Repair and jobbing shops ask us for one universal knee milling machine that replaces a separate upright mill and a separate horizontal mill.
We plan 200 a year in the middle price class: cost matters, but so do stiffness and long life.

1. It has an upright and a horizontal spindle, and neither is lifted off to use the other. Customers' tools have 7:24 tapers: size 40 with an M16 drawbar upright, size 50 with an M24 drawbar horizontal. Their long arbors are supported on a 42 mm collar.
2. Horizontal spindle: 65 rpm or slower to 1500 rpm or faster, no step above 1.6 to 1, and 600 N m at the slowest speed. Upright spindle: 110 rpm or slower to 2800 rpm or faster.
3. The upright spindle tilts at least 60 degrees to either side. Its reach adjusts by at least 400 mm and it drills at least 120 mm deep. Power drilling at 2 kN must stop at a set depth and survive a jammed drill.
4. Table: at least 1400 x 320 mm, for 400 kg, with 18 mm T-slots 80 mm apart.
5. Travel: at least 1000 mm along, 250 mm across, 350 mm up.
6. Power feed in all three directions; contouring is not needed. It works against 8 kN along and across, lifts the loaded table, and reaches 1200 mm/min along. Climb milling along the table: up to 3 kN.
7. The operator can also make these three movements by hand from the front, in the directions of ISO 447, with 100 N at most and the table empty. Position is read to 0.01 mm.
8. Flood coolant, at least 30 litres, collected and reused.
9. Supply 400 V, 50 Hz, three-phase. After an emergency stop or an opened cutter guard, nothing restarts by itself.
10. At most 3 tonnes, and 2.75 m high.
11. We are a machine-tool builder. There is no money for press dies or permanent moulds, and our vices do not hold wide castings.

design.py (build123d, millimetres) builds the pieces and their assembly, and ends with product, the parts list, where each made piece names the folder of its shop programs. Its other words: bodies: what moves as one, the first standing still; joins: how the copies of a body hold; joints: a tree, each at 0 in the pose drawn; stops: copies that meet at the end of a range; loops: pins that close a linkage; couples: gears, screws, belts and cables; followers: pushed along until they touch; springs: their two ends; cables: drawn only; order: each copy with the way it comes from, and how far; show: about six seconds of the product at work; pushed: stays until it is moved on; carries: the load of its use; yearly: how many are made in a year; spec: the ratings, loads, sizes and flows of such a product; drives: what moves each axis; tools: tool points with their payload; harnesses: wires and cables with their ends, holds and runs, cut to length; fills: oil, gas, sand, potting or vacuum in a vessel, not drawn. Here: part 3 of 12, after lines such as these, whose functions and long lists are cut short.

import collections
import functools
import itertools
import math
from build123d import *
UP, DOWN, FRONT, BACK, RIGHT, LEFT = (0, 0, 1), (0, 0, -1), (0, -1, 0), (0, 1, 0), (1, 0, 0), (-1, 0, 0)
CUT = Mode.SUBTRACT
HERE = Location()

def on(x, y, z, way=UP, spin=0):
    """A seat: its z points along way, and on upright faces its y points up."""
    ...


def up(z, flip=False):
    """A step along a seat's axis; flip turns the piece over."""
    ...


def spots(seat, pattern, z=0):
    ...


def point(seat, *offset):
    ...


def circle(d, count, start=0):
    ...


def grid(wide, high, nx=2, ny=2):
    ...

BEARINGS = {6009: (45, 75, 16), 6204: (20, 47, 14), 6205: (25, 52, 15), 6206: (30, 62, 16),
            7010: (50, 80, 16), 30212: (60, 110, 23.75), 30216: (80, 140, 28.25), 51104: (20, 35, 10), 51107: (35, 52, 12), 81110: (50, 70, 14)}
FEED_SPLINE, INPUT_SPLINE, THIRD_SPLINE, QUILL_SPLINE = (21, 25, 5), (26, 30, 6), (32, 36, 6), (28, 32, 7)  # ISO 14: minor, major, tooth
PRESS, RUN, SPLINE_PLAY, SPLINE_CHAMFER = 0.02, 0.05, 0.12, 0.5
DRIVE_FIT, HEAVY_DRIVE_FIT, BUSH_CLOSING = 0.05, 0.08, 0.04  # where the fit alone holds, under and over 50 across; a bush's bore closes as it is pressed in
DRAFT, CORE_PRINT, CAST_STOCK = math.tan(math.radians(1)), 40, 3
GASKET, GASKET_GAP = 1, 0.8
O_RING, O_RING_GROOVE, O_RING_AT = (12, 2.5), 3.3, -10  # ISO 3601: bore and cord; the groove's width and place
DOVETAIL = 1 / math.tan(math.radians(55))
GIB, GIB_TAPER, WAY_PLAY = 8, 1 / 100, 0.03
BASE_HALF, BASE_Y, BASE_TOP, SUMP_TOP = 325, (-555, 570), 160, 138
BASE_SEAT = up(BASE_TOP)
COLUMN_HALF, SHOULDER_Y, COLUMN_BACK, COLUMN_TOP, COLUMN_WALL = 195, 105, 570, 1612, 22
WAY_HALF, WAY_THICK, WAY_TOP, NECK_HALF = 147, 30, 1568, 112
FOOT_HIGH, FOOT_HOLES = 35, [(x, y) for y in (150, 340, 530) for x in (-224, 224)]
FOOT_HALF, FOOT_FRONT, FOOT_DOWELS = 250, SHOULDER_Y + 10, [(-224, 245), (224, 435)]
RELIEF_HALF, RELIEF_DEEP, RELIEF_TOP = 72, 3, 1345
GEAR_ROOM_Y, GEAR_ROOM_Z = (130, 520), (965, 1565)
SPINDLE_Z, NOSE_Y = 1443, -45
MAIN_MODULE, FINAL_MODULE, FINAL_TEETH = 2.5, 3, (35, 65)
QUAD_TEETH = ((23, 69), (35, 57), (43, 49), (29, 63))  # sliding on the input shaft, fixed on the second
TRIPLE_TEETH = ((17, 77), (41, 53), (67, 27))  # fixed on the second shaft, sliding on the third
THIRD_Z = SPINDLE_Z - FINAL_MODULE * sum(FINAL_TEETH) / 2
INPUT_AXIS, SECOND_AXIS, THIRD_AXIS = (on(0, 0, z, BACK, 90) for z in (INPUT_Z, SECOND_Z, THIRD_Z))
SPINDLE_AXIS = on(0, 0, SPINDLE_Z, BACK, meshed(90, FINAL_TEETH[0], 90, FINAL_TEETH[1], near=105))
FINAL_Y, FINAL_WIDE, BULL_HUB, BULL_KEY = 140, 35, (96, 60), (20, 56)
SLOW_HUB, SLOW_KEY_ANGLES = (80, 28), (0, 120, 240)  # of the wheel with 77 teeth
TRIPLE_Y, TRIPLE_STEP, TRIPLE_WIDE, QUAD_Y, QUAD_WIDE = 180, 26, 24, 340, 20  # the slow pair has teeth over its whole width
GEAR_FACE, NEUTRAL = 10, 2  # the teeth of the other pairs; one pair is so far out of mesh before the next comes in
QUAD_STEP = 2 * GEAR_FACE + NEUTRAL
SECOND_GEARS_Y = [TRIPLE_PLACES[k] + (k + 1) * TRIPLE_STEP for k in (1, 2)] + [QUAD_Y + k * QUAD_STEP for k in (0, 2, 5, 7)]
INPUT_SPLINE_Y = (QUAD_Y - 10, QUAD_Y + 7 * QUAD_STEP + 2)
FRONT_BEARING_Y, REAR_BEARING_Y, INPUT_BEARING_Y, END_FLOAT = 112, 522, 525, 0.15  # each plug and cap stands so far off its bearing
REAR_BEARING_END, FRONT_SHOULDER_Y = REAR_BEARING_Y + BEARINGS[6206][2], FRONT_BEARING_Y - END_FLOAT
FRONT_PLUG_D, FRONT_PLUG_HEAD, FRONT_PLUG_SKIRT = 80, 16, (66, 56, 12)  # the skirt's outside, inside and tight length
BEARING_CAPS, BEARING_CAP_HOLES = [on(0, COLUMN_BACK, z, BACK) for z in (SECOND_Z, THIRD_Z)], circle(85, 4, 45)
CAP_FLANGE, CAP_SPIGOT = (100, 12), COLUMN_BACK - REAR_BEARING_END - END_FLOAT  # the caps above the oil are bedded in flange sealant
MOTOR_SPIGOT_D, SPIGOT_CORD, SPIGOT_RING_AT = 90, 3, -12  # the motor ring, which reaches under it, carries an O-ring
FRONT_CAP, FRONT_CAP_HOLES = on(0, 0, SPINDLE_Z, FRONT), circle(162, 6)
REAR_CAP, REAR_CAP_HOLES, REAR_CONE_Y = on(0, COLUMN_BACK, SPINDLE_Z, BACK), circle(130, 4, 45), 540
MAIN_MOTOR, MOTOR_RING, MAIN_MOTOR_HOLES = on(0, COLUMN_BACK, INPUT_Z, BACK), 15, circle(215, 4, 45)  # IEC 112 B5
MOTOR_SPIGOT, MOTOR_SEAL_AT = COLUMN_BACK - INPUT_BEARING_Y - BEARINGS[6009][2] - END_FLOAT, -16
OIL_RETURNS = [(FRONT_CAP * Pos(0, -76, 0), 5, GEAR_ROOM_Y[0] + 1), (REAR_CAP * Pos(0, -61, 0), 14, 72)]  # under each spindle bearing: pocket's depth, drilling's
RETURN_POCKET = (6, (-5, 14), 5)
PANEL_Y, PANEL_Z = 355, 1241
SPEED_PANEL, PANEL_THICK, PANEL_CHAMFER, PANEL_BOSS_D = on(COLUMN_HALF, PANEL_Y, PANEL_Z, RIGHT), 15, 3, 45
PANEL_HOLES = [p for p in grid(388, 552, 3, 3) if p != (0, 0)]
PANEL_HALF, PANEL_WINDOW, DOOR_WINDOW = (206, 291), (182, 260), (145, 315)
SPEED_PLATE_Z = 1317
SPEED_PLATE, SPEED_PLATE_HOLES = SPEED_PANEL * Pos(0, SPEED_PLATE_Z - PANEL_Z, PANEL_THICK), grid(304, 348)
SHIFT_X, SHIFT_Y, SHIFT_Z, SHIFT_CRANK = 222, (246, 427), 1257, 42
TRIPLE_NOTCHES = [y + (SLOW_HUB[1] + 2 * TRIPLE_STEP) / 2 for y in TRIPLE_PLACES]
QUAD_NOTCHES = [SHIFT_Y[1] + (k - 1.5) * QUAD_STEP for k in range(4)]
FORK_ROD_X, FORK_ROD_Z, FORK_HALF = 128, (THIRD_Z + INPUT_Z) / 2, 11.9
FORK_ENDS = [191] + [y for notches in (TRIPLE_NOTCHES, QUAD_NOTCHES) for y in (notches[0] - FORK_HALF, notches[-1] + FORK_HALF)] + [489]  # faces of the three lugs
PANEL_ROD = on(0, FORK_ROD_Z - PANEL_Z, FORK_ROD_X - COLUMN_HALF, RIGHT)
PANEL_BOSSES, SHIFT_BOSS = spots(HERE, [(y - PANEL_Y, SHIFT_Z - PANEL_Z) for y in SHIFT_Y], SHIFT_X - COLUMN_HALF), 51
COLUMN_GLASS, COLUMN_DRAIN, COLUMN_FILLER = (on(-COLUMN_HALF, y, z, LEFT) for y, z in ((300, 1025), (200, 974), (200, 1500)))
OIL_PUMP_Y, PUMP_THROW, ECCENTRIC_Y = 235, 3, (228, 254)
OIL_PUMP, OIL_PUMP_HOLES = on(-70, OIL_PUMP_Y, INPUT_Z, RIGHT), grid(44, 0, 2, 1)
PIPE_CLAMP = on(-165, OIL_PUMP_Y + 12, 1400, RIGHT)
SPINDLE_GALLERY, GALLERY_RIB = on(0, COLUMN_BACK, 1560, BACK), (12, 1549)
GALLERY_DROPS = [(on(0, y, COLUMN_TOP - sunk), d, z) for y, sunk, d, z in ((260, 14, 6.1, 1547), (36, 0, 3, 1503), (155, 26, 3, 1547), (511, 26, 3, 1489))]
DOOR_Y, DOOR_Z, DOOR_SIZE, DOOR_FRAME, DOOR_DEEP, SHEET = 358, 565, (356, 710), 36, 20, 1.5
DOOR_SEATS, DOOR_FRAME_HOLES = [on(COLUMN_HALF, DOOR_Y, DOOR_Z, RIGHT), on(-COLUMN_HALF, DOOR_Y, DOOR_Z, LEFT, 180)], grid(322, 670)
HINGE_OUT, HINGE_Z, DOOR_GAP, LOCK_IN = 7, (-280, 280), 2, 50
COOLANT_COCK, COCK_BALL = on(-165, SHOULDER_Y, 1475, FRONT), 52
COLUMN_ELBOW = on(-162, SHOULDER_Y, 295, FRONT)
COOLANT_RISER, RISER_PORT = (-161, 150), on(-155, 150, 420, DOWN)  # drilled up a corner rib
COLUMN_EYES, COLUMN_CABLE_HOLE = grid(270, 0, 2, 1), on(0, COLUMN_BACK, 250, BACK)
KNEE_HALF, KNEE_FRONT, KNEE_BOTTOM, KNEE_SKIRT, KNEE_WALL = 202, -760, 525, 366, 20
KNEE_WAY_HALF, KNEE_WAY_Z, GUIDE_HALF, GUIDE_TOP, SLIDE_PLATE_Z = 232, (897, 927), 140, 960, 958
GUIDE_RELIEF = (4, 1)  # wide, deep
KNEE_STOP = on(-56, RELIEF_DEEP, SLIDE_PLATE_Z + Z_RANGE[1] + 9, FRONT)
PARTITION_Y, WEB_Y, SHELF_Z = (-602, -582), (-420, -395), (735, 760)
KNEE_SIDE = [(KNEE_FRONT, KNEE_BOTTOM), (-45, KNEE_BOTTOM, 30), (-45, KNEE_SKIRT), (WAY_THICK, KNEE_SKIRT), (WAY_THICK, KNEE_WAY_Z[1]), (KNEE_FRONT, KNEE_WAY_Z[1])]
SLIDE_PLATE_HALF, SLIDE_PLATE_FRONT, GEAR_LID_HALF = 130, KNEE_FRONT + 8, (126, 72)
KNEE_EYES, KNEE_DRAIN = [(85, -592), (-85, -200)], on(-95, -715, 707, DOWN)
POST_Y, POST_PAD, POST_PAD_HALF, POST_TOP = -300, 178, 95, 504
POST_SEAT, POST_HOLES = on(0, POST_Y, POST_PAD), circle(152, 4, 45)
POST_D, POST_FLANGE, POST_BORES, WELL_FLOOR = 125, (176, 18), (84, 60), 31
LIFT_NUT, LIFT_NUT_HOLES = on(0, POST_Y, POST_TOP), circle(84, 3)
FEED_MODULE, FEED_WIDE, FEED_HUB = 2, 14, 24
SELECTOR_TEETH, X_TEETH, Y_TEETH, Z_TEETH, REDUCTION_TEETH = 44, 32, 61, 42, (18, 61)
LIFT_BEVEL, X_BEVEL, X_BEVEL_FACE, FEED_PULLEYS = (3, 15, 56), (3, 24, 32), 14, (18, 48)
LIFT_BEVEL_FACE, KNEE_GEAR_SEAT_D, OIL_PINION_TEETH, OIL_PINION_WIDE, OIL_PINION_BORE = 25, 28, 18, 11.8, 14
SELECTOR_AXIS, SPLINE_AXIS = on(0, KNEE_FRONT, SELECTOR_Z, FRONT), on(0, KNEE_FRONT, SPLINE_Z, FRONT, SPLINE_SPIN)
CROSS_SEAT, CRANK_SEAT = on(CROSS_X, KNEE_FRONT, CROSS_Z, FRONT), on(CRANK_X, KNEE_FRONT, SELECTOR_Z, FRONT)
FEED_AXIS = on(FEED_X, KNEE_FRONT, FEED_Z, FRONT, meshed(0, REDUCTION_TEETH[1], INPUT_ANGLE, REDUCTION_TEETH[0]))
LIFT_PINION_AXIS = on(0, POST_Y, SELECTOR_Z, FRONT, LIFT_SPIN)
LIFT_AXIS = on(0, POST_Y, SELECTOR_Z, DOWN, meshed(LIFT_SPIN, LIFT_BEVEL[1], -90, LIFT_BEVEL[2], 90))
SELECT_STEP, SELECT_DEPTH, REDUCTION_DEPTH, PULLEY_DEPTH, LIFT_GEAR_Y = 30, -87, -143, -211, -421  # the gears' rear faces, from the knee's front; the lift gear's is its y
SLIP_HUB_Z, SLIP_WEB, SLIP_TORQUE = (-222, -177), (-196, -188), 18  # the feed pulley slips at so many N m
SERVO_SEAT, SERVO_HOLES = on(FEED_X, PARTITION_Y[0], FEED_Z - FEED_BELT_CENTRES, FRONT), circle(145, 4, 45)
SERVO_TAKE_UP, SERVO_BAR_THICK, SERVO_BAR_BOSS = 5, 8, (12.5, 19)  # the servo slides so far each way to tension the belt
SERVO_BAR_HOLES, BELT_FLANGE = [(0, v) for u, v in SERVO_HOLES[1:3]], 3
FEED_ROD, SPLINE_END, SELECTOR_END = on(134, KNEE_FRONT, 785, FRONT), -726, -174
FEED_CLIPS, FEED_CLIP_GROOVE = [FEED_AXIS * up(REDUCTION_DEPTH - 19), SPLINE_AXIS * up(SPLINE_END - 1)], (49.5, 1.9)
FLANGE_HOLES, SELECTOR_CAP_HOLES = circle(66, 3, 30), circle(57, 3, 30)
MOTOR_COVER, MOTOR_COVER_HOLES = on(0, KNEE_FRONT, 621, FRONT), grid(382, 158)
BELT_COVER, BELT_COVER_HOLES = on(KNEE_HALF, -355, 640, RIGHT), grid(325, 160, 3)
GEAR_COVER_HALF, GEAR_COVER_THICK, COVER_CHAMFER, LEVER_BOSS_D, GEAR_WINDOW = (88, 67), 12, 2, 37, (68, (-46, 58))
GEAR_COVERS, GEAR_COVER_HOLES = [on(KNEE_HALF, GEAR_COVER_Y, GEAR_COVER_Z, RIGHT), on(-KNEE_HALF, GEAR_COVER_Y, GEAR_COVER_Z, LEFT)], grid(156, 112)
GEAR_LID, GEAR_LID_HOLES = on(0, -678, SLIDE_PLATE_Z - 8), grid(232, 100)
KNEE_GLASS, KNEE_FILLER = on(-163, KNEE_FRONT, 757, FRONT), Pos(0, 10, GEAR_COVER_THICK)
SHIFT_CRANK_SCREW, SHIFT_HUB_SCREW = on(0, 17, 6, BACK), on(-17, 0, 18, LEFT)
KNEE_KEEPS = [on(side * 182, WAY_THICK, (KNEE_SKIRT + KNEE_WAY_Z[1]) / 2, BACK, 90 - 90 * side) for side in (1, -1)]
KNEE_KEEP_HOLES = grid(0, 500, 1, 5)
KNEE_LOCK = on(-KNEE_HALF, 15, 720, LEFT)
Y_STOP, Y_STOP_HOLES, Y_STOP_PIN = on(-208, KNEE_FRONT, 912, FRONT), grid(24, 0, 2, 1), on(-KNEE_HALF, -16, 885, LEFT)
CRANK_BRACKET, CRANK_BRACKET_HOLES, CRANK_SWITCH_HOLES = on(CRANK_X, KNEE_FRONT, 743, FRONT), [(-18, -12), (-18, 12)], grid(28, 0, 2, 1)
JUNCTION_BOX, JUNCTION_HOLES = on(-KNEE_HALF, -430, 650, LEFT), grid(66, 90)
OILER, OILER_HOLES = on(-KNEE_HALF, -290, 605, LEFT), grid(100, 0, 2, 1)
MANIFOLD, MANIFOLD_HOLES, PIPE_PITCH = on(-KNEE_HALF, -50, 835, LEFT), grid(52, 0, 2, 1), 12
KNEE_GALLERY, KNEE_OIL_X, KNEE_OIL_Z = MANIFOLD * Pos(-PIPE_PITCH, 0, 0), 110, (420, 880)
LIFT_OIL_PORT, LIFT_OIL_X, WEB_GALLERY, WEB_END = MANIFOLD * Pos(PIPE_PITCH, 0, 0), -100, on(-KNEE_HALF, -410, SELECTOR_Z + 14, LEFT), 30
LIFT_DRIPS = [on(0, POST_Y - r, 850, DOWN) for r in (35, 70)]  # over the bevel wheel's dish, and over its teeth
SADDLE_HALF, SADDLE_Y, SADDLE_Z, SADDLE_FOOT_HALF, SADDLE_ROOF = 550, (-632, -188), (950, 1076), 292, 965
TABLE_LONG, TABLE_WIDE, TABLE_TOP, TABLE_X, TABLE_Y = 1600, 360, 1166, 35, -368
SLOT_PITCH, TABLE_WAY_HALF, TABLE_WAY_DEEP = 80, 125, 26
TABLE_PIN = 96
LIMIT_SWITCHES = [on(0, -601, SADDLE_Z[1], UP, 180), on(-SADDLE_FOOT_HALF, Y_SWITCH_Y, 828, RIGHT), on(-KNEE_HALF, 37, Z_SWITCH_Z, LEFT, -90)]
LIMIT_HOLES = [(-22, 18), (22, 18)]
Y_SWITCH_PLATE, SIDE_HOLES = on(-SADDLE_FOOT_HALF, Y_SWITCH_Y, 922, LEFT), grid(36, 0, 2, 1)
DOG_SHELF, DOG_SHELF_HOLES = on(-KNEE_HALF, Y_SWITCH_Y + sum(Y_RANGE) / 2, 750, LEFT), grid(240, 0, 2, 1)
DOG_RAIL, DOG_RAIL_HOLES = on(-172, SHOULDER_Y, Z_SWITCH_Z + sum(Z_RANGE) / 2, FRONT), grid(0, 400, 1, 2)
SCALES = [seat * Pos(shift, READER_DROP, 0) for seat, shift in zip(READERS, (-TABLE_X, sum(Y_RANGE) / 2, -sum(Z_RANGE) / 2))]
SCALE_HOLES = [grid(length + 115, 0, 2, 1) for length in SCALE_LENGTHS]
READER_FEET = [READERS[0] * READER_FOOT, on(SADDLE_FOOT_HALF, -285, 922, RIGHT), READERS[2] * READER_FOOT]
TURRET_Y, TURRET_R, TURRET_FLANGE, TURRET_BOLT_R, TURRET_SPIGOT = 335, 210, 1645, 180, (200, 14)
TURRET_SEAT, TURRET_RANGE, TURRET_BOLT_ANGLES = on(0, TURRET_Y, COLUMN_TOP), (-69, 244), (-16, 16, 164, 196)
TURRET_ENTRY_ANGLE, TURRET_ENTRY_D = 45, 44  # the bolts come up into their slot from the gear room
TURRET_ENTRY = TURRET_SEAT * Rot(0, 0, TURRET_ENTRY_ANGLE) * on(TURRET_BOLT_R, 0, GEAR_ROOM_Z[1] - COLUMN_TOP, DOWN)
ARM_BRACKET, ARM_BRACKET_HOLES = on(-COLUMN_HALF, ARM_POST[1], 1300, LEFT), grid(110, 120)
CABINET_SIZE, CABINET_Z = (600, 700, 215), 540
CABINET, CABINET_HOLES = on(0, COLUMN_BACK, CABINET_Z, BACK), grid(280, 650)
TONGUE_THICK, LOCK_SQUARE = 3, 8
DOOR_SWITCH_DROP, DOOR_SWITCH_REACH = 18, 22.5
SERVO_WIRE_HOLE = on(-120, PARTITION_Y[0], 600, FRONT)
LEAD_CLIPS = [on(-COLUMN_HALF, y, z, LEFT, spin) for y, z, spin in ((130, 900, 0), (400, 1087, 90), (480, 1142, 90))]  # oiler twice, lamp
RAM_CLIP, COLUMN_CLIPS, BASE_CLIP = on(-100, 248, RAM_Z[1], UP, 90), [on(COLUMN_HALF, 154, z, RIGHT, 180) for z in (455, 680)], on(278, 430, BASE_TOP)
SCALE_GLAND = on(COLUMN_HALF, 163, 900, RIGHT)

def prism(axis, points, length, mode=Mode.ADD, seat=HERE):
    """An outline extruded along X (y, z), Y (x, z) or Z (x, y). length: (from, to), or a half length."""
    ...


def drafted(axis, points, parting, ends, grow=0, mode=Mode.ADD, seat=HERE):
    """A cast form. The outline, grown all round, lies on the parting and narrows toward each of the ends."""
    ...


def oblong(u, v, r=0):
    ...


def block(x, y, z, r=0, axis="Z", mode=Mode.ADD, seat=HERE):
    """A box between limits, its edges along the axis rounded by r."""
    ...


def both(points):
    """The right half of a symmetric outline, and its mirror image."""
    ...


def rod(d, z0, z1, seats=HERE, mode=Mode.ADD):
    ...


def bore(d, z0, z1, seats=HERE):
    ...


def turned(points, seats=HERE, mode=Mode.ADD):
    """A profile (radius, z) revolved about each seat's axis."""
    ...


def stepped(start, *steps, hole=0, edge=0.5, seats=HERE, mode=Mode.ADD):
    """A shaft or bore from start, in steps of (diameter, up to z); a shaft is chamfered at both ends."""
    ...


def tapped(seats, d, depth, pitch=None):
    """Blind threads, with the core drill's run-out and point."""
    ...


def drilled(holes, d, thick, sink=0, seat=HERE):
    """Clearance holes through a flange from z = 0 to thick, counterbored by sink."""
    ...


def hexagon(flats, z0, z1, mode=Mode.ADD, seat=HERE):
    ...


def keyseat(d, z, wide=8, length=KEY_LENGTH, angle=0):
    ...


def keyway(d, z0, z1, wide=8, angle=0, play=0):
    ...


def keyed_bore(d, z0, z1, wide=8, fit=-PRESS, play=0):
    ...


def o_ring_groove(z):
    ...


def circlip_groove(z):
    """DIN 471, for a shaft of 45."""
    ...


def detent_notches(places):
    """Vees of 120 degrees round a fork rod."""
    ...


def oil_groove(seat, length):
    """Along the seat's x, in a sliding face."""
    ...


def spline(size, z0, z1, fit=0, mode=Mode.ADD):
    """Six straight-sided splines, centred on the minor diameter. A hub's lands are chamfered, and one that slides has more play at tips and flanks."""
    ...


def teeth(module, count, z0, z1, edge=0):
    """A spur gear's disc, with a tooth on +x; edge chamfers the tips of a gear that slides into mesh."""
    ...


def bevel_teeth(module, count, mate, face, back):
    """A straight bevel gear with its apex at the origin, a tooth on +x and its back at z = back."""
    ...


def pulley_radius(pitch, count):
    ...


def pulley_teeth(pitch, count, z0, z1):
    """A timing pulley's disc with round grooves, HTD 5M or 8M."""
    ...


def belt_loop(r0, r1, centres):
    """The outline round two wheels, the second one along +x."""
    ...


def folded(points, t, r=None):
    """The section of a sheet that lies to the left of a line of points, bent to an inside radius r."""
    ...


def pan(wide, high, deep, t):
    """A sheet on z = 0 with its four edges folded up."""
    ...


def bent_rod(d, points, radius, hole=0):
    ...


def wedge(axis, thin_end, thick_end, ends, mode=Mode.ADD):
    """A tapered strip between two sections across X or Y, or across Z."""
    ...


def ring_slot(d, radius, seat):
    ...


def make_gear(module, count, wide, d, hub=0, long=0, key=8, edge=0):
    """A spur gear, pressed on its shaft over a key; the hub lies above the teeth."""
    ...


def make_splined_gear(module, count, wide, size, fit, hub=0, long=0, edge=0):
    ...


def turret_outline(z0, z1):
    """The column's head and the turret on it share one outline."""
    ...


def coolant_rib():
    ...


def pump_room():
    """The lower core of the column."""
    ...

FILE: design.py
def gear_room():
    """The upper core of the column."""
    inside, back = COLUMN_HALF - COLUMN_WALL, COLUMN_BACK - COLUMN_WALL
    with BuildPart() as room:
        prism("Z", both([(inside, GEAR_ROOM_Y[0], 10), (inside, back, 10), (100, back, 10), (95, GEAR_ROOM_Y[1], 8)]), GEAR_ROOM_Z)
        fillet(room.edges().group_by(Axis.Z)[0] + room.edges().group_by(Axis.Z)[-1], 6)
        bore(150, 500, GEAR_ROOM_Y[1], SPINDLE_AXIS)
        coolant_rib()
        block(8, (-100, 18), (-110, -10), mode=CUT, seat=OIL_PUMP)  # a rib and a pad for the oil pump
        block(34, 18, (-22, 0), 6, mode=CUT, seat=OIL_PUMP)
        bore(44, -9, 0, PIPE_CLAMP)
        block(GALLERY_RIB[0], (0, COLUMN_BACK), (GALLERY_RIB[1], COLUMN_TOP), 4, "Y", CUT)
        block(GALLERY_RIB[0], (502, COLUMN_BACK), (SPINDLE_Z, COLUMN_TOP), 4, mode=CUT)
        rod(TURRET_ENTRY_D, -23, 1, TURRET_ENTRY)
        block(*PANEL_WINDOW, (-COLUMN_WALL - 1, CORE_PRINT), 15, seat=SPEED_PANEL)
    return room.part


def make_column():
    with BuildPart() as column:
        prism("Z", both([(WAY_HALF, 0), (WAY_HALF, WAY_THICK), (NECK_HALF, WAY_THICK), (NECK_HALF, SHOULDER_Y, 28), (COLUMN_HALF, SHOULDER_Y, 10), (COLUMN_HALF, COLUMN_BACK, 10)]), (BASE_TOP, WAY_TOP))
        turret_outline(WAY_TOP, COLUMN_TOP)
        block(FOOT_HALF, (FOOT_FRONT, COLUMN_BACK), (BASE_TOP, BASE_TOP + FOOT_HIGH), 12)
        block(RELIEF_HALF, (0, RELIEF_DEEP), (0, RELIEF_TOP), 20, "Y", CUT)  # relief between the ways
        add([pump_room(), gear_room()], mode=CUT)
        stepped(0, (140, 2 + BEARINGS[30216][2]), (126, 48), (112, GEAR_ROOM_Y[0] + 1), (98, REAR_CONE_Y - BEARINGS[30212][2]), (110, COLUMN_BACK), seats=SPINDLE_AXIS, mode=CUT)
        front = (FRONT_PLUG_D, 40), (FRONT_PLUG_SKIRT[0] + 1, FRONT_SHOULDER_Y - FRONT_PLUG_SKIRT[2] - 2), (FRONT_PLUG_SKIRT[0], FRONT_SHOULDER_Y)
        stepped(0, *front, (62, COLUMN_BACK - CAP_FLANGE[1]), (CAP_FLANGE[0] + 1, COLUMN_BACK), seats=[SECOND_AXIS, THIRD_AXIS], mode=CUT)
        stepped(0, *front, (47, 200), (68, INPUT_BEARING_Y), (75, COLUMN_BACK - MOTOR_SPIGOT - 0.5), (MOTOR_SPIGOT_D, COLUMN_BACK), seats=INPUT_AXIS, mode=CUT)
        tapped([p for seat in BEARING_CAPS for p in spots(seat, BEARING_CAP_HOLES, -CAP_FLANGE[1])], 6, 14)
        bore(6, GALLERY_DROPS[1][0].position.Y - 4 - COLUMN_BACK, 0, SPINDLE_GALLERY)
        for seat, d, z in GALLERY_DROPS:
            bore(d, z - seat.position.Z, 0, seat)
        tapped([SPINDLE_GALLERY, *(seat for seat, d, z in GALLERY_DROPS)], 8, 16)
        for seat, pocket, long in OIL_RETURNS:
            block(*RETURN_POCKET[:2], (-pocket, 0), RETURN_POCKET[2], mode=CUT, seat=seat)
            bore(6, -long, 0, seat)
        tapped(spots(REAR_CAP, REAR_CAP_HOLES) + [p for seat in DOOR_SEATS for p in spots(seat, DOOR_FRAME_HOLES)] + spots(OIL_PUMP, OIL_PUMP_HOLES), 6, 14)
        tapped(spots(FRONT_CAP, FRONT_CAP_HOLES) + spots(SPEED_PANEL, PANEL_HOLES) + spots(DOG_RAIL, DOG_RAIL_HOLES), 8, 16)
        bore(8, -COLUMN_WALL - 8, 0, spots(CABINET, CABINET_HOLES))
        tapped(spots(MAIN_MOTOR, MAIN_MOTOR_HOLES), 12, 23)
        bore(12, -32, 0, spots(ARM_BRACKET, ARM_BRACKET_HOLES) + [KNEE_STOP])
        bore(TURRET_SPIGOT[0], -TURRET_SPIGOT[1], 0, TURRET_SEAT)
        ring_slot(16, TURRET_BOLT_R, TURRET_SEAT)
        tapped(spots(TURRET_SEAT, COLUMN_EYES), 16, 28)
        drilled(FOOT_HOLES, 16, FOOT_HIGH, 10, BASE_SEAT)
        bore(20, 0, FOOT_HIGH, spots(BASE_SEAT, FOOT_DOWELS))
        tapped(spots(SCALES[2], SCALE_HOLES[2]), 4, 12)
        tapped([PIPE_CLAMP, *COLUMN_CLIPS, *LEAD_CLIPS], 5, 13)
        bore(20, -COLUMN_WALL - 8, 0, [COLUMN_GLASS, SCALE_GLAND])
        bore(16, -COLUMN_WALL - 8, 0, [COLUMN_DRAIN, COLUMN_FILLER])
        tapped(RISER_PORT, 26.44, 15, 1.814)  # G3/4, ISO 228
        bore(12, RISER_PORT.position.Z, COOLANT_COCK.position.Z + 10, on(*COOLANT_RISER, 0))
        stepped(-52, (14.5, -15), (16, 0), seats=COOLANT_COCK, mode=CUT)
        bore(32, -45, 0, COLUMN_ELBOW)
        bore(40, -COLUMN_WALL, 0, COLUMN_CABLE_HOLE)
    return column.part


def make_door_frame():
    with BuildPart() as frame:
        pan(*DOOR_SIZE, DOOR_FRAME, SHEET)
        block(*DOOR_WINDOW, (0, SHEET), 25, mode=CUT)
        drilled(DOOR_FRAME_HOLES, 6, SHEET)
    return frame.part


def make_door(wide, high):
    """The outer face lies on z = 0; the lock sits toward -x."""
    with BuildPart() as door:
        pan(wide, high, DOOR_DEEP, SHEET)
        bore(22.5, 0, SHEET, Pos(LOCK_IN - wide / 2, 0, 0))
    return door.part


def make_door_lock():
    with BuildPart() as lock:
        rod(22, -16, 0)
        block(15, (-85, 22), (0, 6), 6)
        bore(14, -16, 6)
    return lock.part


def make_door_handle():
    with BuildPart() as handle:
        block(9, (-78, 12), (6 + RUN, 11), 4)
        stepped(-33, (18, -16 - RUN), (14 - RUN, 7), edge=0)
        block(LOCK_SQUARE / 2, LOCK_SQUARE / 2, (-35.8, -33), 1)
        bore(6, -36, -24)
    return handle.part


def make_lock_tongue():
    with BuildPart() as tongue:
        block((-10, 38), 10, (0, TONGUE_THICK), 8)
        block(LOCK_SQUARE / 2 + 0.1, LOCK_SQUARE / 2 + 0.1, (0, TONGUE_THICK), 0.5, mode=CUT)
    return tongue.part


def make_door_angle():
    """The keeper of a lock, or the bracket of the door's switch. Its foot is welded to a wall on x = 0."""
    with BuildPart() as angle:
        prism("Y", folded([(0, -22), (0, 0), (-DOOR_SWITCH_DROP - 12, 0)], TONGUE_THICK), 15)
        bore(12, -TONGUE_THICK, 0, Pos(-DOOR_SWITCH_DROP, 0))
    return angle.part


def make_door_seal():
    """It sits on the door's edge, with a lip up the inside, and closes on the cabinet's rim at z = 0."""
    wide, high = (size / 2 for size in CABINET_SIZE[:2])
    with BuildPart() as seal:
        block(wide, high, (0, DOOR_GAP))
        block(wide - SHEET, high - SHEET, (DOOR_GAP, 10))
        block(wide - 4, high - 4, (0, 10), mode=CUT)
    return seal.part


def make_coolant_cock():
    with BuildPart() as cock:
        stepped(-12, (16, 0), (24, 32), (11, COCK_BALL - 5))
        block(4, (10, 30), (8, 28))
        with Locations((0, 0, COCK_BALL)):
            Sphere(11)
    return cock.part


def make_nozzle_hose():
    """Ball-jointed links and the nozzle, drawn from the cock's seat."""
    way = Edge.make_spline([Vector(p) for p in ((0, 0, COCK_BALL + 8), (-8, -12, 115), (-85, -63, 225), (-160, -108, 320), (-195, -150, 385), (-150, -172, 420), (-85, -186, 432))])
    links = round(way.length / 20)
    with BuildPart() as hose:
        for k in range(links):
            start, end = way.position_at(k / links), way.position_at((k + 1) / links)
            tip = [(7, 20), (3, 50), (0, 50)] if k == links - 1 else [(5.5, 17), (5.5, 24), (0, 24)]
            turned([(0, -2), (8, -2), (10.5, 5, 6), *tip], Plane(start, z_dir=end - start).location)
        with Locations((0, 0, COCK_BALL)):
            Sphere(11 + RUN, mode=CUT)
    return hose.part


# ======== Horizontal spindle and its gearbox. Along the shafts, z is the depth behind the way faces.
def taper_nose(gauge, deep, key, slot, screw, screw_at, seat):
    """A 7:24 socket with the slots and threads for two drive keys, ISO 297; the seat looks out of the nose."""
    turned([(0, 0), (gauge / 2, 0), (gauge / 2 - deep * 7 / 48, -deep), (0, -deep)], seat, CUT)
    block(70, key / 2, (-slot, 0), mode=CUT, seat=seat)
    tapped(spots(seat, grid(2 * screw_at, 0, 2, 1), -slot), screw, 1.7 * screw)


def make_main_spindle():
    nose = up(NOSE_Y, True)
    with BuildPart() as spindle:
        stepped(NOSE_Y, (128.57, -12), (100, 2), (80, 40), (78, FINAL_Y), (70, FINAL_Y + BULL_HUB[1] + 3), (66, 505), (60, REAR_CONE_Y + 16), (50, COLUMN_BACK + 6), hole=27, edge=1)
        taper_nose(69.85, 105, 25.4, 12.5, 10, 49.5, nose)  # size 50
        bore(39.6, -140, -100, nose)
        tapped(spots(nose, circle(101.6, 4, 45)), 16, 22)
        keyseat(70, FINAL_Y + BULL_HUB[1] / 2, *BULL_KEY)
    return spindle.part


def make_drive_key(wide, high, inner, outer, screw):
    """The origin is under its screw; inner and outer are measured from there."""
    with BuildPart() as key:
        block((-inner, outer), wide / 2, (0, high), 1.5)
        drilled([(0, 0)], screw, high, screw + 1)
    return key.part


def make_drawbar(d, pilot, long, flats, head):
    """The collar bears on the spindle's tail at z = 0."""
    with BuildPart() as bar:
        stepped(-long, (d, -40), (pilot - 0.1, 0), (1.2 * flats + 4, 6))
        hexagon(flats, 6, head)
    return bar.part


def make_front_cap():
    with BuildPart() as cap:
        turned([(64.8, 22), (91, 22), (92.5, 20.5), (92.5, 0), (70 - RUN, 0), (70 - RUN, -6), (66, -6), (66, -1), (60.5, -1), (60, -0.5), (60, 9), (52, 9), (52, 11), (64.8, 11)])
        drilled(FRONT_CAP_HOLES, 8, 22, 9)
        block(RETURN_POCKET[0], (-72, -64), (-6, -1), mode=CUT)  # lets the oil out to its return
    return cap.part


def make_rear_cap():
    with BuildPart() as cap:
        stepped(-8, (110 - RUN, 0), (146, 4), hole=52)
        bore(72, -8, 0)
        drilled(REAR_CAP_HOLES, 6, 4)
    return cap.part


@functools.cache
def make_column_front_plug():
    """A cup that lands on a shoulder of the column. Only the end of its thin skirt is tight: 6 to 9 kN drive it in, and the M6 puller draws it."""
    long, (outside, inside, tight) = FRONT_SHOULDER_Y - RELIEF_DEEP, FRONT_PLUG_SKIRT
    with BuildPart() as plug:
        stepped(-long, (outside + DRIVE_FIT, tight - long), (outside - 0.4, -FRONT_PLUG_HEAD), (FRONT_PLUG_D - 0.2, 0))
        bore(inside, -long, -FRONT_PLUG_HEAD)
        tapped(HERE, 6, 8)
    return plug.part


@functools.cache
def make_bearing_cap():
    """Lies sunk in the column's back; its spigot leaves the shaft its end float."""
    d, thick = CAP_FLANGE
    with BuildPart() as cap:
        stepped(-CAP_SPIGOT, (62 - RUN, -thick), (d, -0.5), edge=1)
        bore(54, -CAP_SPIGOT, 4 - CAP_SPIGOT)
        drilled(BEARING_CAP_HOLES, 6, thick, 7, up(-thick))
        tapped(up(-0.5), 6, 10)  # for the puller
    return cap.part


def make_motor_ring():
    r = MOTOR_SPIGOT_D / 2
    with BuildPart() as ring:
        stepped(-MOTOR_SPIGOT, (MOTOR_SPIGOT_D - RUN, 0), (250, MOTOR_RING), hole=66)
        turned(oblong((r - SPIGOT_CORD + 0.5, r), (SPIGOT_RING_AT - 2, SPIGOT_RING_AT + 2)), mode=CUT)  # squeezes the O-ring by a sixth
        stepped(MOTOR_SEAL_AT - 8, (72, MOTOR_SEAL_AT + 1), (74, MOTOR_RING - 5), (180, MOTOR_RING), mode=CUT)
        drilled(MAIN_MOTOR_HOLES, 12, MOTOR_RING)
    return ring.part


MOTOR_KEYWAY = 32

def make_input_shaft():
    """Its rear bearing locates it; the front one floats."""
    end = COLUMN_BACK - 8
    with BuildPart() as shaft:
        stepped(FRONT_BEARING_Y + 2, (20, FRONT_BEARING_Y + 16), (25.8, INPUT_BEARING_Y - 9), (45, INPUT_BEARING_Y + BEARINGS[6009][2]), (50, end))
        spline(INPUT_SPLINE, *INPUT_SPLINE_Y)
        circlip_groove(INPUT_BEARING_Y - 1.75)
        stepped(end - 38, (28, end - 36), (36, end - MOTOR_KEYWAY), (28 + PRESS, end), mode=CUT)  # takes the motor's shaft; the keyway runs out in the groove
        keyway(28, end - MOTOR_KEYWAY, end)
    return shaft.part


ECCENTRIC_SCREW = on(22.9, 0, ECCENTRIC_Y[1] - 6, RIGHT)


def make_pump_eccentric():
    with BuildPart() as eccentric:
        stepped(ECCENTRIC_Y[0], (40, ECCENTRIC_Y[1]), seats=Pos(PUMP_THROW, 0, 0))
        bore(25.8 + PRESS, *ECCENTRIC_Y)
        bore(6, -12, 1, ECCENTRIC_SCREW)
    return eccentric.part


def make_oil_pump():
    with BuildPart() as pump:
        block(31, 13, (0, 8), 8)
        rod(24, 8, 36)
        stepped(0, (8, 74), (20, 88), seats=on(0, 0, 20, FRONT))  # suction pipe and strainer
        rod(14, 0, 26, on(0, 0, 20, BACK))
        bore(6, 20, 26, on(0, 0, 20, BACK))
        bore(10, 16 - PUMP_THROW, 36)
        drilled(OIL_PUMP_HOLES, 6, 8)
    return pump.part


def make_gearbox_oil_pipe():
    """From the pump, which gives 0.7 l/min, up the left wall and into the gallery."""
    (x, y, z), wall, inlet, top = point(OIL_PUMP, 0, 20, 20), PIPE_CLAMP.position.X + 3, GALLERY_DROPS[0][0].position.Y, GALLERY_RIB[1] + 8
    with BuildPart() as pipe:
        bent_rod(6, [(x, y, z), (x, y, z + 35), (wall, y, z + 35), (wall, y, top - 35), (0, inlet, top - 35), (0, inlet, top)], 18, 4)
    return pipe.part


def make_second_shaft():
    """Its six gears slide on by hand, clear of the journal, and lie between the shoulder and the rear bearing."""
    with BuildPart() as shaft:
        stepped(FRONT_BEARING_Y, (30, FRONT_BEARING_Y + 16), (35, SECOND_GEARS_Y[0]), (31, REAR_BEARING_Y), (30, REAR_BEARING_END))
        teeth(MAIN_MODULE, TRIPLE_TEETH[0][0], TRIPLE_Y, TRIPLE_Y + TRIPLE_WIDE, edge=1)
        spline(THIRD_SPLINE, SECOND_GEARS_Y[0] + 10, REAR_BEARING_Y)
    return shaft.part


def make_second_gear(k):
    """The hub of each reaches to the next."""
    count = [TRIPLE_TEETH[1][0], TRIPLE_TEETH[2][0], *(pair[1] for pair in QUAD_TEETH)][k]
    long = [*SECOND_GEARS_Y, REAR_BEARING_Y - END_FLOAT][k + 1] - SECOND_GEARS_Y[k]
    return make_splined_gear(MAIN_MODULE, count, GEAR_FACE, THIRD_SPLINE, RUN, 40 if k == 5 else 45, long, edge=1)


def make_third_shaft():
    with BuildPart() as shaft:
        stepped(FRONT_BEARING_Y, (30, REAR_BEARING_Y + 16))
        spline(THIRD_SPLINE, FRONT_BEARING_Y + 16, REAR_BEARING_Y)
    return shaft.part


def make_cluster_gear(count, long):
    """Behind its teeth, the wheel is turned down to just under their roots."""
    return make_gear(MAIN_MODULE, count, GEAR_FACE, 50, MAIN_MODULE * (count - 3), long, edge=1)


def make_quad_hub():
    with BuildPart() as hub:
        teeth(MAIN_MODULE, QUAD_TEETH[0][0], 0, GEAR_FACE, edge=1)
        stepped(1, (50, 5 * QUAD_STEP))
        spline(INPUT_SPLINE, 0, 5 * QUAD_STEP, RUN, CUT)
        for k in (1, 3, 4):
            keyseat(50, k * QUAD_STEP + QUAD_WIDE / 2)
    return hub.part


def make_triple_hub():
    with BuildPart() as hub:
        stepped(0, (50, 3 * TRIPLE_STEP + 1))
        teeth(MAIN_MODULE, TRIPLE_TEETH[2][1], 3 * TRIPLE_STEP, 3 * TRIPLE_STEP + GEAR_FACE, edge=1)
        spline(THIRD_SPLINE, 0, 4 * TRIPLE_STEP, RUN, CUT)
        keyseat(50, 2 * TRIPLE_STEP + TRIPLE_WIDE / 2)
        for angle in SLOW_KEY_ANGLES:
            keyseat(50, SLOW_HUB[1] / 2, angle=angle)
    return hub.part


def shift_boss(d, seats, parting, stock=0):
    """Carries a shift shaft through a cover."""
    turned([(0, 0.1 - SHIFT_BOSS - stock), (d / 2 - 1, 0.1 - SHIFT_BOSS - stock), (d / 2, parting), (d / 2 - 0.6, stock), (0, stock)], seats)


PANEL_LUG = both([(18, -18, 6), (20, COLUMN_HALF - FORK_ROD_X + 8)])


def make_speed_panel():
    with BuildPart() as panel:
        block(*PANEL_HALF, (GASKET_GAP, PANEL_THICK), 10)
        chamfer(panel.edges().group_by(Axis.Z)[-1], PANEL_CHAMFER)
        for y0, y1 in zip(FORK_ENDS[::2], FORK_ENDS[1::2]):  # lugs carry the fork rod and stop the forks
            prism("Z", PANEL_LUG, (y0 - PANEL_Y, y1 - PANEL_Y), seat=PANEL_ROD)
        bore(16, -180, 165, PANEL_ROD)
        shift_boss(PANEL_BOSS_D, PANEL_BOSSES, COLUMN_HALF - SHIFT_X + GASKET_GAP)
        bore(16, -SHIFT_BOSS, 0, PANEL_BOSSES)
        drilled(PANEL_HOLES, 8, PANEL_THICK, 8)
        tapped(spots(SPEED_PANEL.inverse() * SPEED_PLATE, SPEED_PLATE_HOLES), 4, 8)
    return panel.part


def make_speed_plate():
    with BuildPart() as plate:
        block(160, 182, (0, 1.5), 4)
        bore(46, 0, 1.5, spots(HERE, [(y - PANEL_Y, SHIFT_Z - SPEED_PLATE_Z) for y in SHIFT_Y]))
        drilled(SPEED_PLATE_HOLES, 4, 1.5)
    return plate.part


def make_speed_fork():
    """It slides on the rod at the origin, and its jaws lie between two wheels of a cluster."""
    jaws = Pos(-FORK_ROD_X, THIRD_Z - FORK_ROD_Z, 0)
    with BuildPart() as fork:
        prism("Z", [(28, -62), (28, 75, 20), (-68, 152, 20), (-136, 152), (-136, 80), (-58, 80, 20), (-20, 40, 20), (-20, -62, 6)], FORK_HALF)
        block((-60, 25.1), 25.1, 12, 25.1, mode=CUT, seat=jaws)
        block((16, 28), (-62, 90), 5.05, mode=CUT)
        bore(16, -12, 12)
        bore(8, 0, 21, on(0, 0, 0, LEFT))
    return fork.part


def make_fork_rod():
    """Pressed into the rear lug."""
    with BuildPart() as bar:
        stepped(FORK_ENDS[0], (16 - RUN, FORK_ENDS[-2] + 1), (16 + DRIVE_FIT, FORK_ENDS[-1]))
        detent_notches(TRIPLE_NOTCHES + QUAD_NOTCHES)
    return bar.part


def make_shift_shaft():
    with BuildPart() as shaft:
        stepped(-SHIFT_BOSS - 12, (14 + PRESS, -SHIFT_BOSS), (16 - RUN, 0), (14 + PRESS, 27))
        o_ring_groove(O_RING_AT)
    return shaft.part


def make_shift_crank():
    with BuildPart() as crank:
        extrude(belt_loop(15, 10, SHIFT_CRANK).moved(Rot(0, 0, -90)), 12, dir=UP)
        bore(14, 0, 12)
        bore(6, -12, 0, SHIFT_CRANK_SCREW)
        bore(10, 0, 12, Pos(0, -SHIFT_CRANK, 0))
    return crank.part


SHIFT_HANDLE = Pos(0, 0, 16) * Rot(0, 78, 0)


def make_shift_hub():
    with BuildPart() as hub:
        turned([(0, 0), (29, 0), (29, 5), (22, 9), (22, 36, 4), (0, 36)])
        bore(14, 0, 28)
        stepped(0, (8.5, 9), (10, 26), seats=SHIFT_HANDLE, mode=CUT)
        bore(6, -12, 6, SHIFT_HUB_SCREW)
    return hub.part


def make_shift_handle():
    with BuildPart() as handle:
        turned([(0, 11), (5, 11), (5, 70), (8, 128, 5), (0, 128)])
    return handle.part


# ======== Knee. Along its shafts, z is measured out of the front face.
def knee_gib(play=0, mode=Mode.ADD):
    thick = GIB + GIB_TAPER * (KNEE_WAY_Z[1] - KNEE_SKIRT)
    wedge("Z", *([(WAY_HALF + play, 0), (WAY_HALF + t, 0), (WAY_HALF + t, WAY_THICK), (WAY_HALF + play, WAY_THICK)] for t in (GIB, thick)), (KNEE_SKIRT, KNEE_WAY_Z[1]), mode)


def saddle_gib(play=0, mode=Mode.ADD):
    thick = GIB + GIB_TAPER * (SADDLE_Y[1] - SADDLE_Y[0])
    wedge("Y", *([(GUIDE_HALF + play, KNEE_WAY_Z[1]), (GUIDE_HALF + t, KNEE_WAY_Z[1]), (GUIDE_HALF + t, SADDLE_ROOF), (GUIDE_HALF + play, SADDLE_ROOF)] for t in (GIB, thick)), SADDLE_Y[::-1], mode)


def table_gib(play=0, mode=Mode.ADD):
    top, foot, z = TABLE_Y - TABLE_WAY_HALF, TABLE_Y - TABLE_WAY_HALF - TABLE_WAY_DEEP * DOVETAIL, SADDLE_Z[1]
    sections = ([(top - play, z), (top - t, z), (foot - t, z - TABLE_WAY_DEEP), (foot - play, z - TABLE_WAY_DEEP)] for t in (GIB, GIB + GIB_TAPER * 2 * SADDLE_HALF))
    wedge("X", *sections, (SADDLE_HALF, -SADDLE_HALF), mode)


# The head of each adjusting screw lies in a notch in its gib's thick end; a second screw bears on the thin end and locks the setting.
GIB_SCREWS = [on(-SADDLE_HALF, TABLE_Y - 159, 1063, LEFT), on(GUIDE_HALF + 17, SADDLE_Y[0], 946, FRONT), on(WAY_HALF + 18, 15, KNEE_WAY_Z[1])]
GIB_LOCK_SCREWS = [on(SADDLE_HALF, TABLE_Y - 148, 1063, RIGHT), on(GUIDE_HALF + 13.4, SADDLE_Y[1], 946, BACK), on(WAY_HALF + 13.4, 15, KNEE_SKIRT, DOWN)]
GIB_NOTCH, GIB_END, GIB_TAKE_UP = ((-7, 20), (-14, -6)), 20, 12  # 12 along the gib take up 0.12 of wear


def gib_screw_holes(axis):
    floor = GIB_NOTCH[1][0] - GIB_TAKE_UP
    for seat in (GIB_SCREWS[axis], GIB_LOCK_SCREWS[axis]):
        bore(14, floor, 0, seat)
        tapped(seat * up(floor), 8, 33)


LOCK_PIN_SLOT = oblong((-GIB_TAKE_UP - 5, 5), 4.5, 4.5)


def make_gib(strip, axis, pins=()):
    """The thin end stops short of the slide's, and lock pins end in slots, so that there is room to take up wear."""
    with BuildPart() as gib:
        strip(WAY_PLAY)
        block(60, 60, (-GIB_END, 0), mode=CUT, seat=GIB_LOCK_SCREWS[axis])
        block(GIB_NOTCH[0], 30, GIB_NOTCH[1], mode=CUT, seat=GIB_SCREWS[axis])
        for seat in pins:
            prism("Z", LOCK_PIN_SLOT, (-25 - TABLE_PIN, 0), CUT, seat)
    return gib.part


def feed_room():
    """The knee's oil bath."""
    inside = KNEE_HALF - KNEE_WALL
    with BuildPart() as room:
        prism("Y", both([(inside, 725, 8), (inside, 885, 8), (106, 920), (106, 940)]), (KNEE_FRONT + KNEE_WALL, PARTITION_Y[0]))
        rod(130, KNEE_FRONT - PARTITION_Y[0], -KNEE_WALL, CROSS_SEAT)
        block(106, 60, (-20, 30), 8, seat=GEAR_LID)
        bore(64, KNEE_FRONT - PARTITION_Y[0], REDUCTION_DEPTH - 4, FEED_AXIS)
        for seat in GEAR_COVERS:
            block(*GEAR_WINDOW, (-KNEE_WALL - 1, CORE_PRINT), 10, seat=seat)
    return room.part


def servo_room():
    with BuildPart() as room:
        block(KNEE_HALF - KNEE_WALL - 2, (KNEE_FRONT - CORE_PRINT, PARTITION_Y[0]), (540, 707), 10, "Y")
    return room.part


def servo_slots():
    return [(SERVO_SEAT, 55.1), *((seat, SERVO_BAR_BOSS[0] / 2 + 0.25) for seat in spots(SERVO_SEAT, SERVO_HOLES))]


def lift_room():
    """Open below, with the shelf for the lift screw and the web for its shafts."""
    inside = KNEE_HALF - KNEE_WALL
    with BuildPart() as room:
        block(inside, (PARTITION_Y[1], -50), (KNEE_BOTTOM - CORE_PRINT, 895), 12)
        fillet(room.edges().group_by(Axis.Z)[-1], 8)
        block(118, (PARTITION_Y[1], -50), (870, 935), 12, "Y")
        block((-50, 124), (PARTITION_Y[1], -180), (870, GUIDE_TOP + 20), 2)
        block(inside, (WEB_Y[0], -235), SHELF_Z, mode=CUT)
        block((-inside, WEB_END), WEB_Y, (SHELF_Z[1], 834), mode=CUT)
        block((-inside, LIFT_OIL_X), (-74, -40), 12, 8, "X", CUT, up(LIFT_OIL_PORT.position.Z))  # rib of the oil way
        block(150, 68, (-KNEE_WALL - 1, 10), 15, seat=BELT_COVER)
    return room.part


KNEE_OIL_GROOVES = [on(side * KNEE_OIL_X, 0, 0, BACK, 90) for side in (-1, 1)]


def make_knee():
    front, rear = (KNEE_FRONT - y for y in PARTITION_Y)
    with BuildPart() as knee:
        drafted("X", KNEE_SIDE, 0, (-KNEE_HALF, KNEE_HALF), DRAFT * KNEE_HALF)
        block(KNEE_WAY_HALF, (KNEE_FRONT, WAY_THICK), (KNEE_SKIRT, KNEE_WAY_Z[1]), mode=Mode.INTERSECT)
        block(KNEE_WAY_HALF, (KNEE_FRONT, 0), KNEE_WAY_Z)
        block(GUIDE_HALF, (KNEE_FRONT, 0), (KNEE_WAY_Z[1], GUIDE_TOP))
        for side in (-1, 1):  # grinding reliefs
            block((side * GUIDE_HALF, side * (GUIDE_HALF + GUIDE_RELIEF[0])), (KNEE_FRONT, WAY_THICK), (KNEE_WAY_Z[1] - GUIDE_RELIEF[1], KNEE_WAY_Z[1]), mode=CUT)
        block(SLIDE_PLATE_HALF + 0.2, (SLIDE_PLATE_FRONT, 10), (SLIDE_PLATE_Z, GUIDE_TOP), 3, mode=CUT)
        block((-WAY_HALF - WAY_PLAY, WAY_HALF + 1), (0, WAY_THICK), (KNEE_SKIRT, GUIDE_TOP), mode=CUT)
        knee_gib(mode=CUT)
        gib_screw_holes(2)
        add([feed_room(), servo_room(), lift_room()], mode=CUT)
        block(GEAR_LID_HALF[0] + 0.2, GEAR_LID_HALF[1] + 0.2, (0, 9), 8, mode=CUT, seat=GEAR_LID)
        stepped(rear, (47, -6), (54, 0), seats=FEED_AXIS, mode=CUT)
        bore(FEED_CLIP_GROOVE[0], -FEED_CLIP_GROOVE[1] / 2, FEED_CLIP_GROOVE[1] / 2, FEED_CLIPS)
        stepped(rear, (40, SELECTOR_END), (47, 0), seats=SELECTOR_AXIS, mode=CUT)
        stepped(KNEE_FRONT, (47, -400), (26, -30), (47, -6), (64, 0), seats=SPLINE_AXIS, mode=CUT)
        stepped(KNEE_FRONT, (40, -400), (34, front - 7), (47, 0), seats=CROSS_SEAT, mode=CUT)
        stepped(KNEE_FRONT - WEB_Y[1], (26, -300), (34, front - 7), (47, 0), seats=CRANK_SEAT, mode=CUT)
        stepped(rear + 5, (16, -KNEE_WALL - 5), (22, -6), (54, 0), seats=FEED_ROD, mode=CUT)
        bore(26, 90, 125, LIFT_PINION_AXIS)
        bore(41, 50, 80, LIFT_AXIS)
        for seat, r in servo_slots():
            block(r, r + SERVO_TAKE_UP, (-21, 0), r, mode=CUT, seat=seat)
        bore(20, -KNEE_WALL - 1, 0, KNEE_GLASS)
        bore(16, -19, 0, KNEE_DRAIN)
        bore(32, -KNEE_WALL - 1, 0, [JUNCTION_BOX, SERVO_WIRE_HOLE])  # for the servo's cables
        bore(20, -28, 0, Y_STOP_PIN)
        stepped(-56, (8.5, -26), (10, 0), seats=KNEE_LOCK, mode=CUT)
        bore(5, -KNEE_HALF - KNEE_OIL_X - 5, 0, KNEE_GALLERY)
        bore(4.1, -KNEE_HALF - LIFT_OIL_X, 0, LIFT_OIL_PORT)
        bore(4.1, -KNEE_HALF - WEB_END, 0, WEB_GALLERY)
        tapped(WEB_GALLERY, 8, 18)
        for seat in KNEE_OIL_GROOVES:
            oil_groove(seat, KNEE_OIL_Z)
            bore(3, KNEE_GALLERY.position.Y, 0, seat * Pos(KNEE_GALLERY.position.Z, 0, 0))
        tapped([p for seat in KNEE_KEEPS for p in spots(seat, KNEE_KEEP_HOLES)], 12, 23)
        tapped(spots(up(SLIDE_PLATE_Z), KNEE_EYES), 12, 21)
        tapped(spots(Y_STOP, Y_STOP_HOLES), 8, 16)
        tapped(spots(SCALES[1], SCALE_HOLES[1]), 4, 12)
        tapped(spots(MOTOR_COVER, MOTOR_COVER_HOLES) + spots(BELT_COVER, BELT_COVER_HOLES) + spots(GEAR_COVERS[0], GEAR_COVER_HOLES) + spots(GEAR_COVERS[1], GEAR_COVER_HOLES)
               + spots(CROSS_SEAT, FLANGE_HOLES) + spots(CRANK_SEAT, FLANGE_HOLES) + spots(DOG_SHELF, DOG_SHELF_HOLES) + spots(OILER, OILER_HOLES)
               + spots(READER_FEET[2], SIDE_HOLES) + spots(GEAR_LID, GEAR_LID_HOLES), 6, 14)
        tapped(spots(SELECTOR_AXIS, SELECTOR_CAP_HOLES) + spots(CRANK_BRACKET, CRANK_BRACKET_HOLES) + spots(JUNCTION_BOX, JUNCTION_HOLES) + spots(MANIFOLD, MANIFOLD_HOLES)
               + spots(LIMIT_SWITCHES[2], LIMIT_HOLES), 5, 12)
    return knee.part


def make_post():
    high = POST_TOP - POST_PAD
    with BuildPart() as post:
        turned([(POST_BORES[0] / 2, 0), (POST_FLANGE[0] / 2, 0), (POST_FLANGE[0] / 2, POST_FLANGE[1], 2), (POST_D / 2, POST_FLANGE[1], 4), (POST_D / 2, high, 2),
                (POST_BORES[1] / 2, high), (POST_BORES[1] / 2, high - 75), (POST_BORES[0] / 2, high - 90)])
        drilled(POST_HOLES, 12, POST_FLANGE[1])
        tapped(spots(up(high), LIFT_NUT_HOLES), 8, 18)
    return post.part


def make_lift_nut():
    with BuildPart() as nut:  # Tr40x6, drawn plain
        stepped(-68, (60 - RUN, 0), (104, 12), hole=40)
        turned([(0, 7), (20, 7), (24, 12), (0, 12)], mode=CUT)  # a cup for the oil that runs down the screw
        drilled(LIFT_NUT_HOLES, 8, 12, 8)
    return nut.part


def make_lift_screw():
    """z runs down from the bevel gears' apex."""
    with BuildPart() as screw:  # Tr40x6, drawn plain
        stepped(10, (20, 21), (25, 48), (35, 90), (56, 102), (32, 112), (40, 583), edge=1)
        keyseat(25, 35)
    return screw.part


def make_lift_oil_pipe():
    """From the manifold's third outlet over the bevel gears, on which it drips, into the gallery of the web's bushes; what leaves these wets the spur pair."""
    (_, y0, z0), (_, y1, z1), z = point(LIFT_OIL_PORT), point(WEB_GALLERY), LIFT_DRIPS[0].position.Z
    with BuildPart() as pipe:
        bent_rod(4, [(LIFT_OIL_X - 8, y0, z0), (0, y0, z0), (0, -250, z), (0, y1, z), (WEB_END + 18, y1, z), (WEB_END + 18, y1, z1), (WEB_END - 8, y1, z1)], 8, 2.4)
        bore(1, 0, 3, LIFT_DRIPS)
    return pipe.part


def make_lift_wheel():
    module, pinion, wheel = LIFT_BEVEL
    with BuildPart() as gear:
        bevel_teeth(module, wheel, pinion, LIFT_BEVEL_FACE, 34)
        rod(56, 34, 48)
        bore(100, 10, 20)
        bore(3, 20, 48, spots(HERE, circle(42, 2, 90)))  # the dish drains onto the bush
        keyed_bore(25, 20, 48, fit=0.02)
    return gear.part


def make_bevel_pinion(size, face, back, key, end):
    module, pinion, wheel = size
    with BuildPart() as gear:
        bevel_teeth(module, pinion, wheel, face, back - 1)
        stepped(back - 2, (28, back), (20, end))
        keyseat(20, key, 6)
    return gear.part


def make_feed_pinion():
    with BuildPart() as shaft:
        stepped(SLIP_HUB_Z[0], (20, REDUCTION_DEPTH - 4), (26, REDUCTION_DEPTH + 1))
        teeth(FEED_MODULE, REDUCTION_TEETH[0], REDUCTION_DEPTH, REDUCTION_DEPTH + FEED_WIDE + 2)
        keyseat(20, PULLEY_DEPTH + 14, 6)
        tapped(up(SLIP_HUB_Z[0], True), 8, 20)
    return shaft.part


def make_feed_pulley():
    """Its web lies between the linings of the slip hub. Its flange guides the belt's front edge, the servo pulley's the rear one."""
    with BuildPart() as pulley:
        pulley_teeth(8, FEED_PULLEYS[1], 0, 28)
        rod(2 * (pulley_radius(8, FEED_PULLEYS[1]) + BELT_FLANGE), 24.5, 28)
        stepped(0, (60, SLIP_WEB[0] - PULLEY_DEPTH), (40, SLIP_WEB[1] - PULLEY_DEPTH), (60, 28), mode=CUT)
    return pulley.part


def make_slip_hub():
    with BuildPart() as hub:
        stepped(SLIP_HUB_Z[0], (38, SLIP_WEB[0] - 8), (40 - RUN, SLIP_WEB[1]), (58, SLIP_HUB_Z[1] - 3), (28, SLIP_HUB_Z[1]))
        keyed_bore(20, *SLIP_HUB_Z, 6, PRESS)
    return hub.part


def make_slip_hub_nut():
    """With its disc spring, pressure ring and lining."""
    face = SLIP_WEB[0]
    with BuildPart() as nut:
        stepped(face - 20, (54, face - 11), (48, face - 8), (58, face))
        stepped(face - 20, (38, face - 11), (40.2, face), mode=CUT)
    return nut.part


def make_timing_pulley(pitch, count, wide, d, key, flange=0):
    with BuildPart() as pulley:
        pulley_teeth(pitch, count, 0, wide)
        if flange:
            rod(2 * (pulley_radius(pitch, count) + flange), wide - 3.5, wide)
        keyed_bore(d, 0, wide, key)
    return pulley.part


@functools.cache
def make_servo_bar():
    """Lies behind the partition; its two bosses reach through the slots and take the servo's screws."""
    d, high = SERVO_BAR_BOSS
    with BuildPart() as bar:
        block(12, 64, (-SERVO_BAR_THICK, 0))
        rod(d, 0, high, spots(HERE, SERVO_BAR_HOLES))
        tapped(spots(up(high), SERVO_BAR_HOLES), 8, 16)
    return bar.part
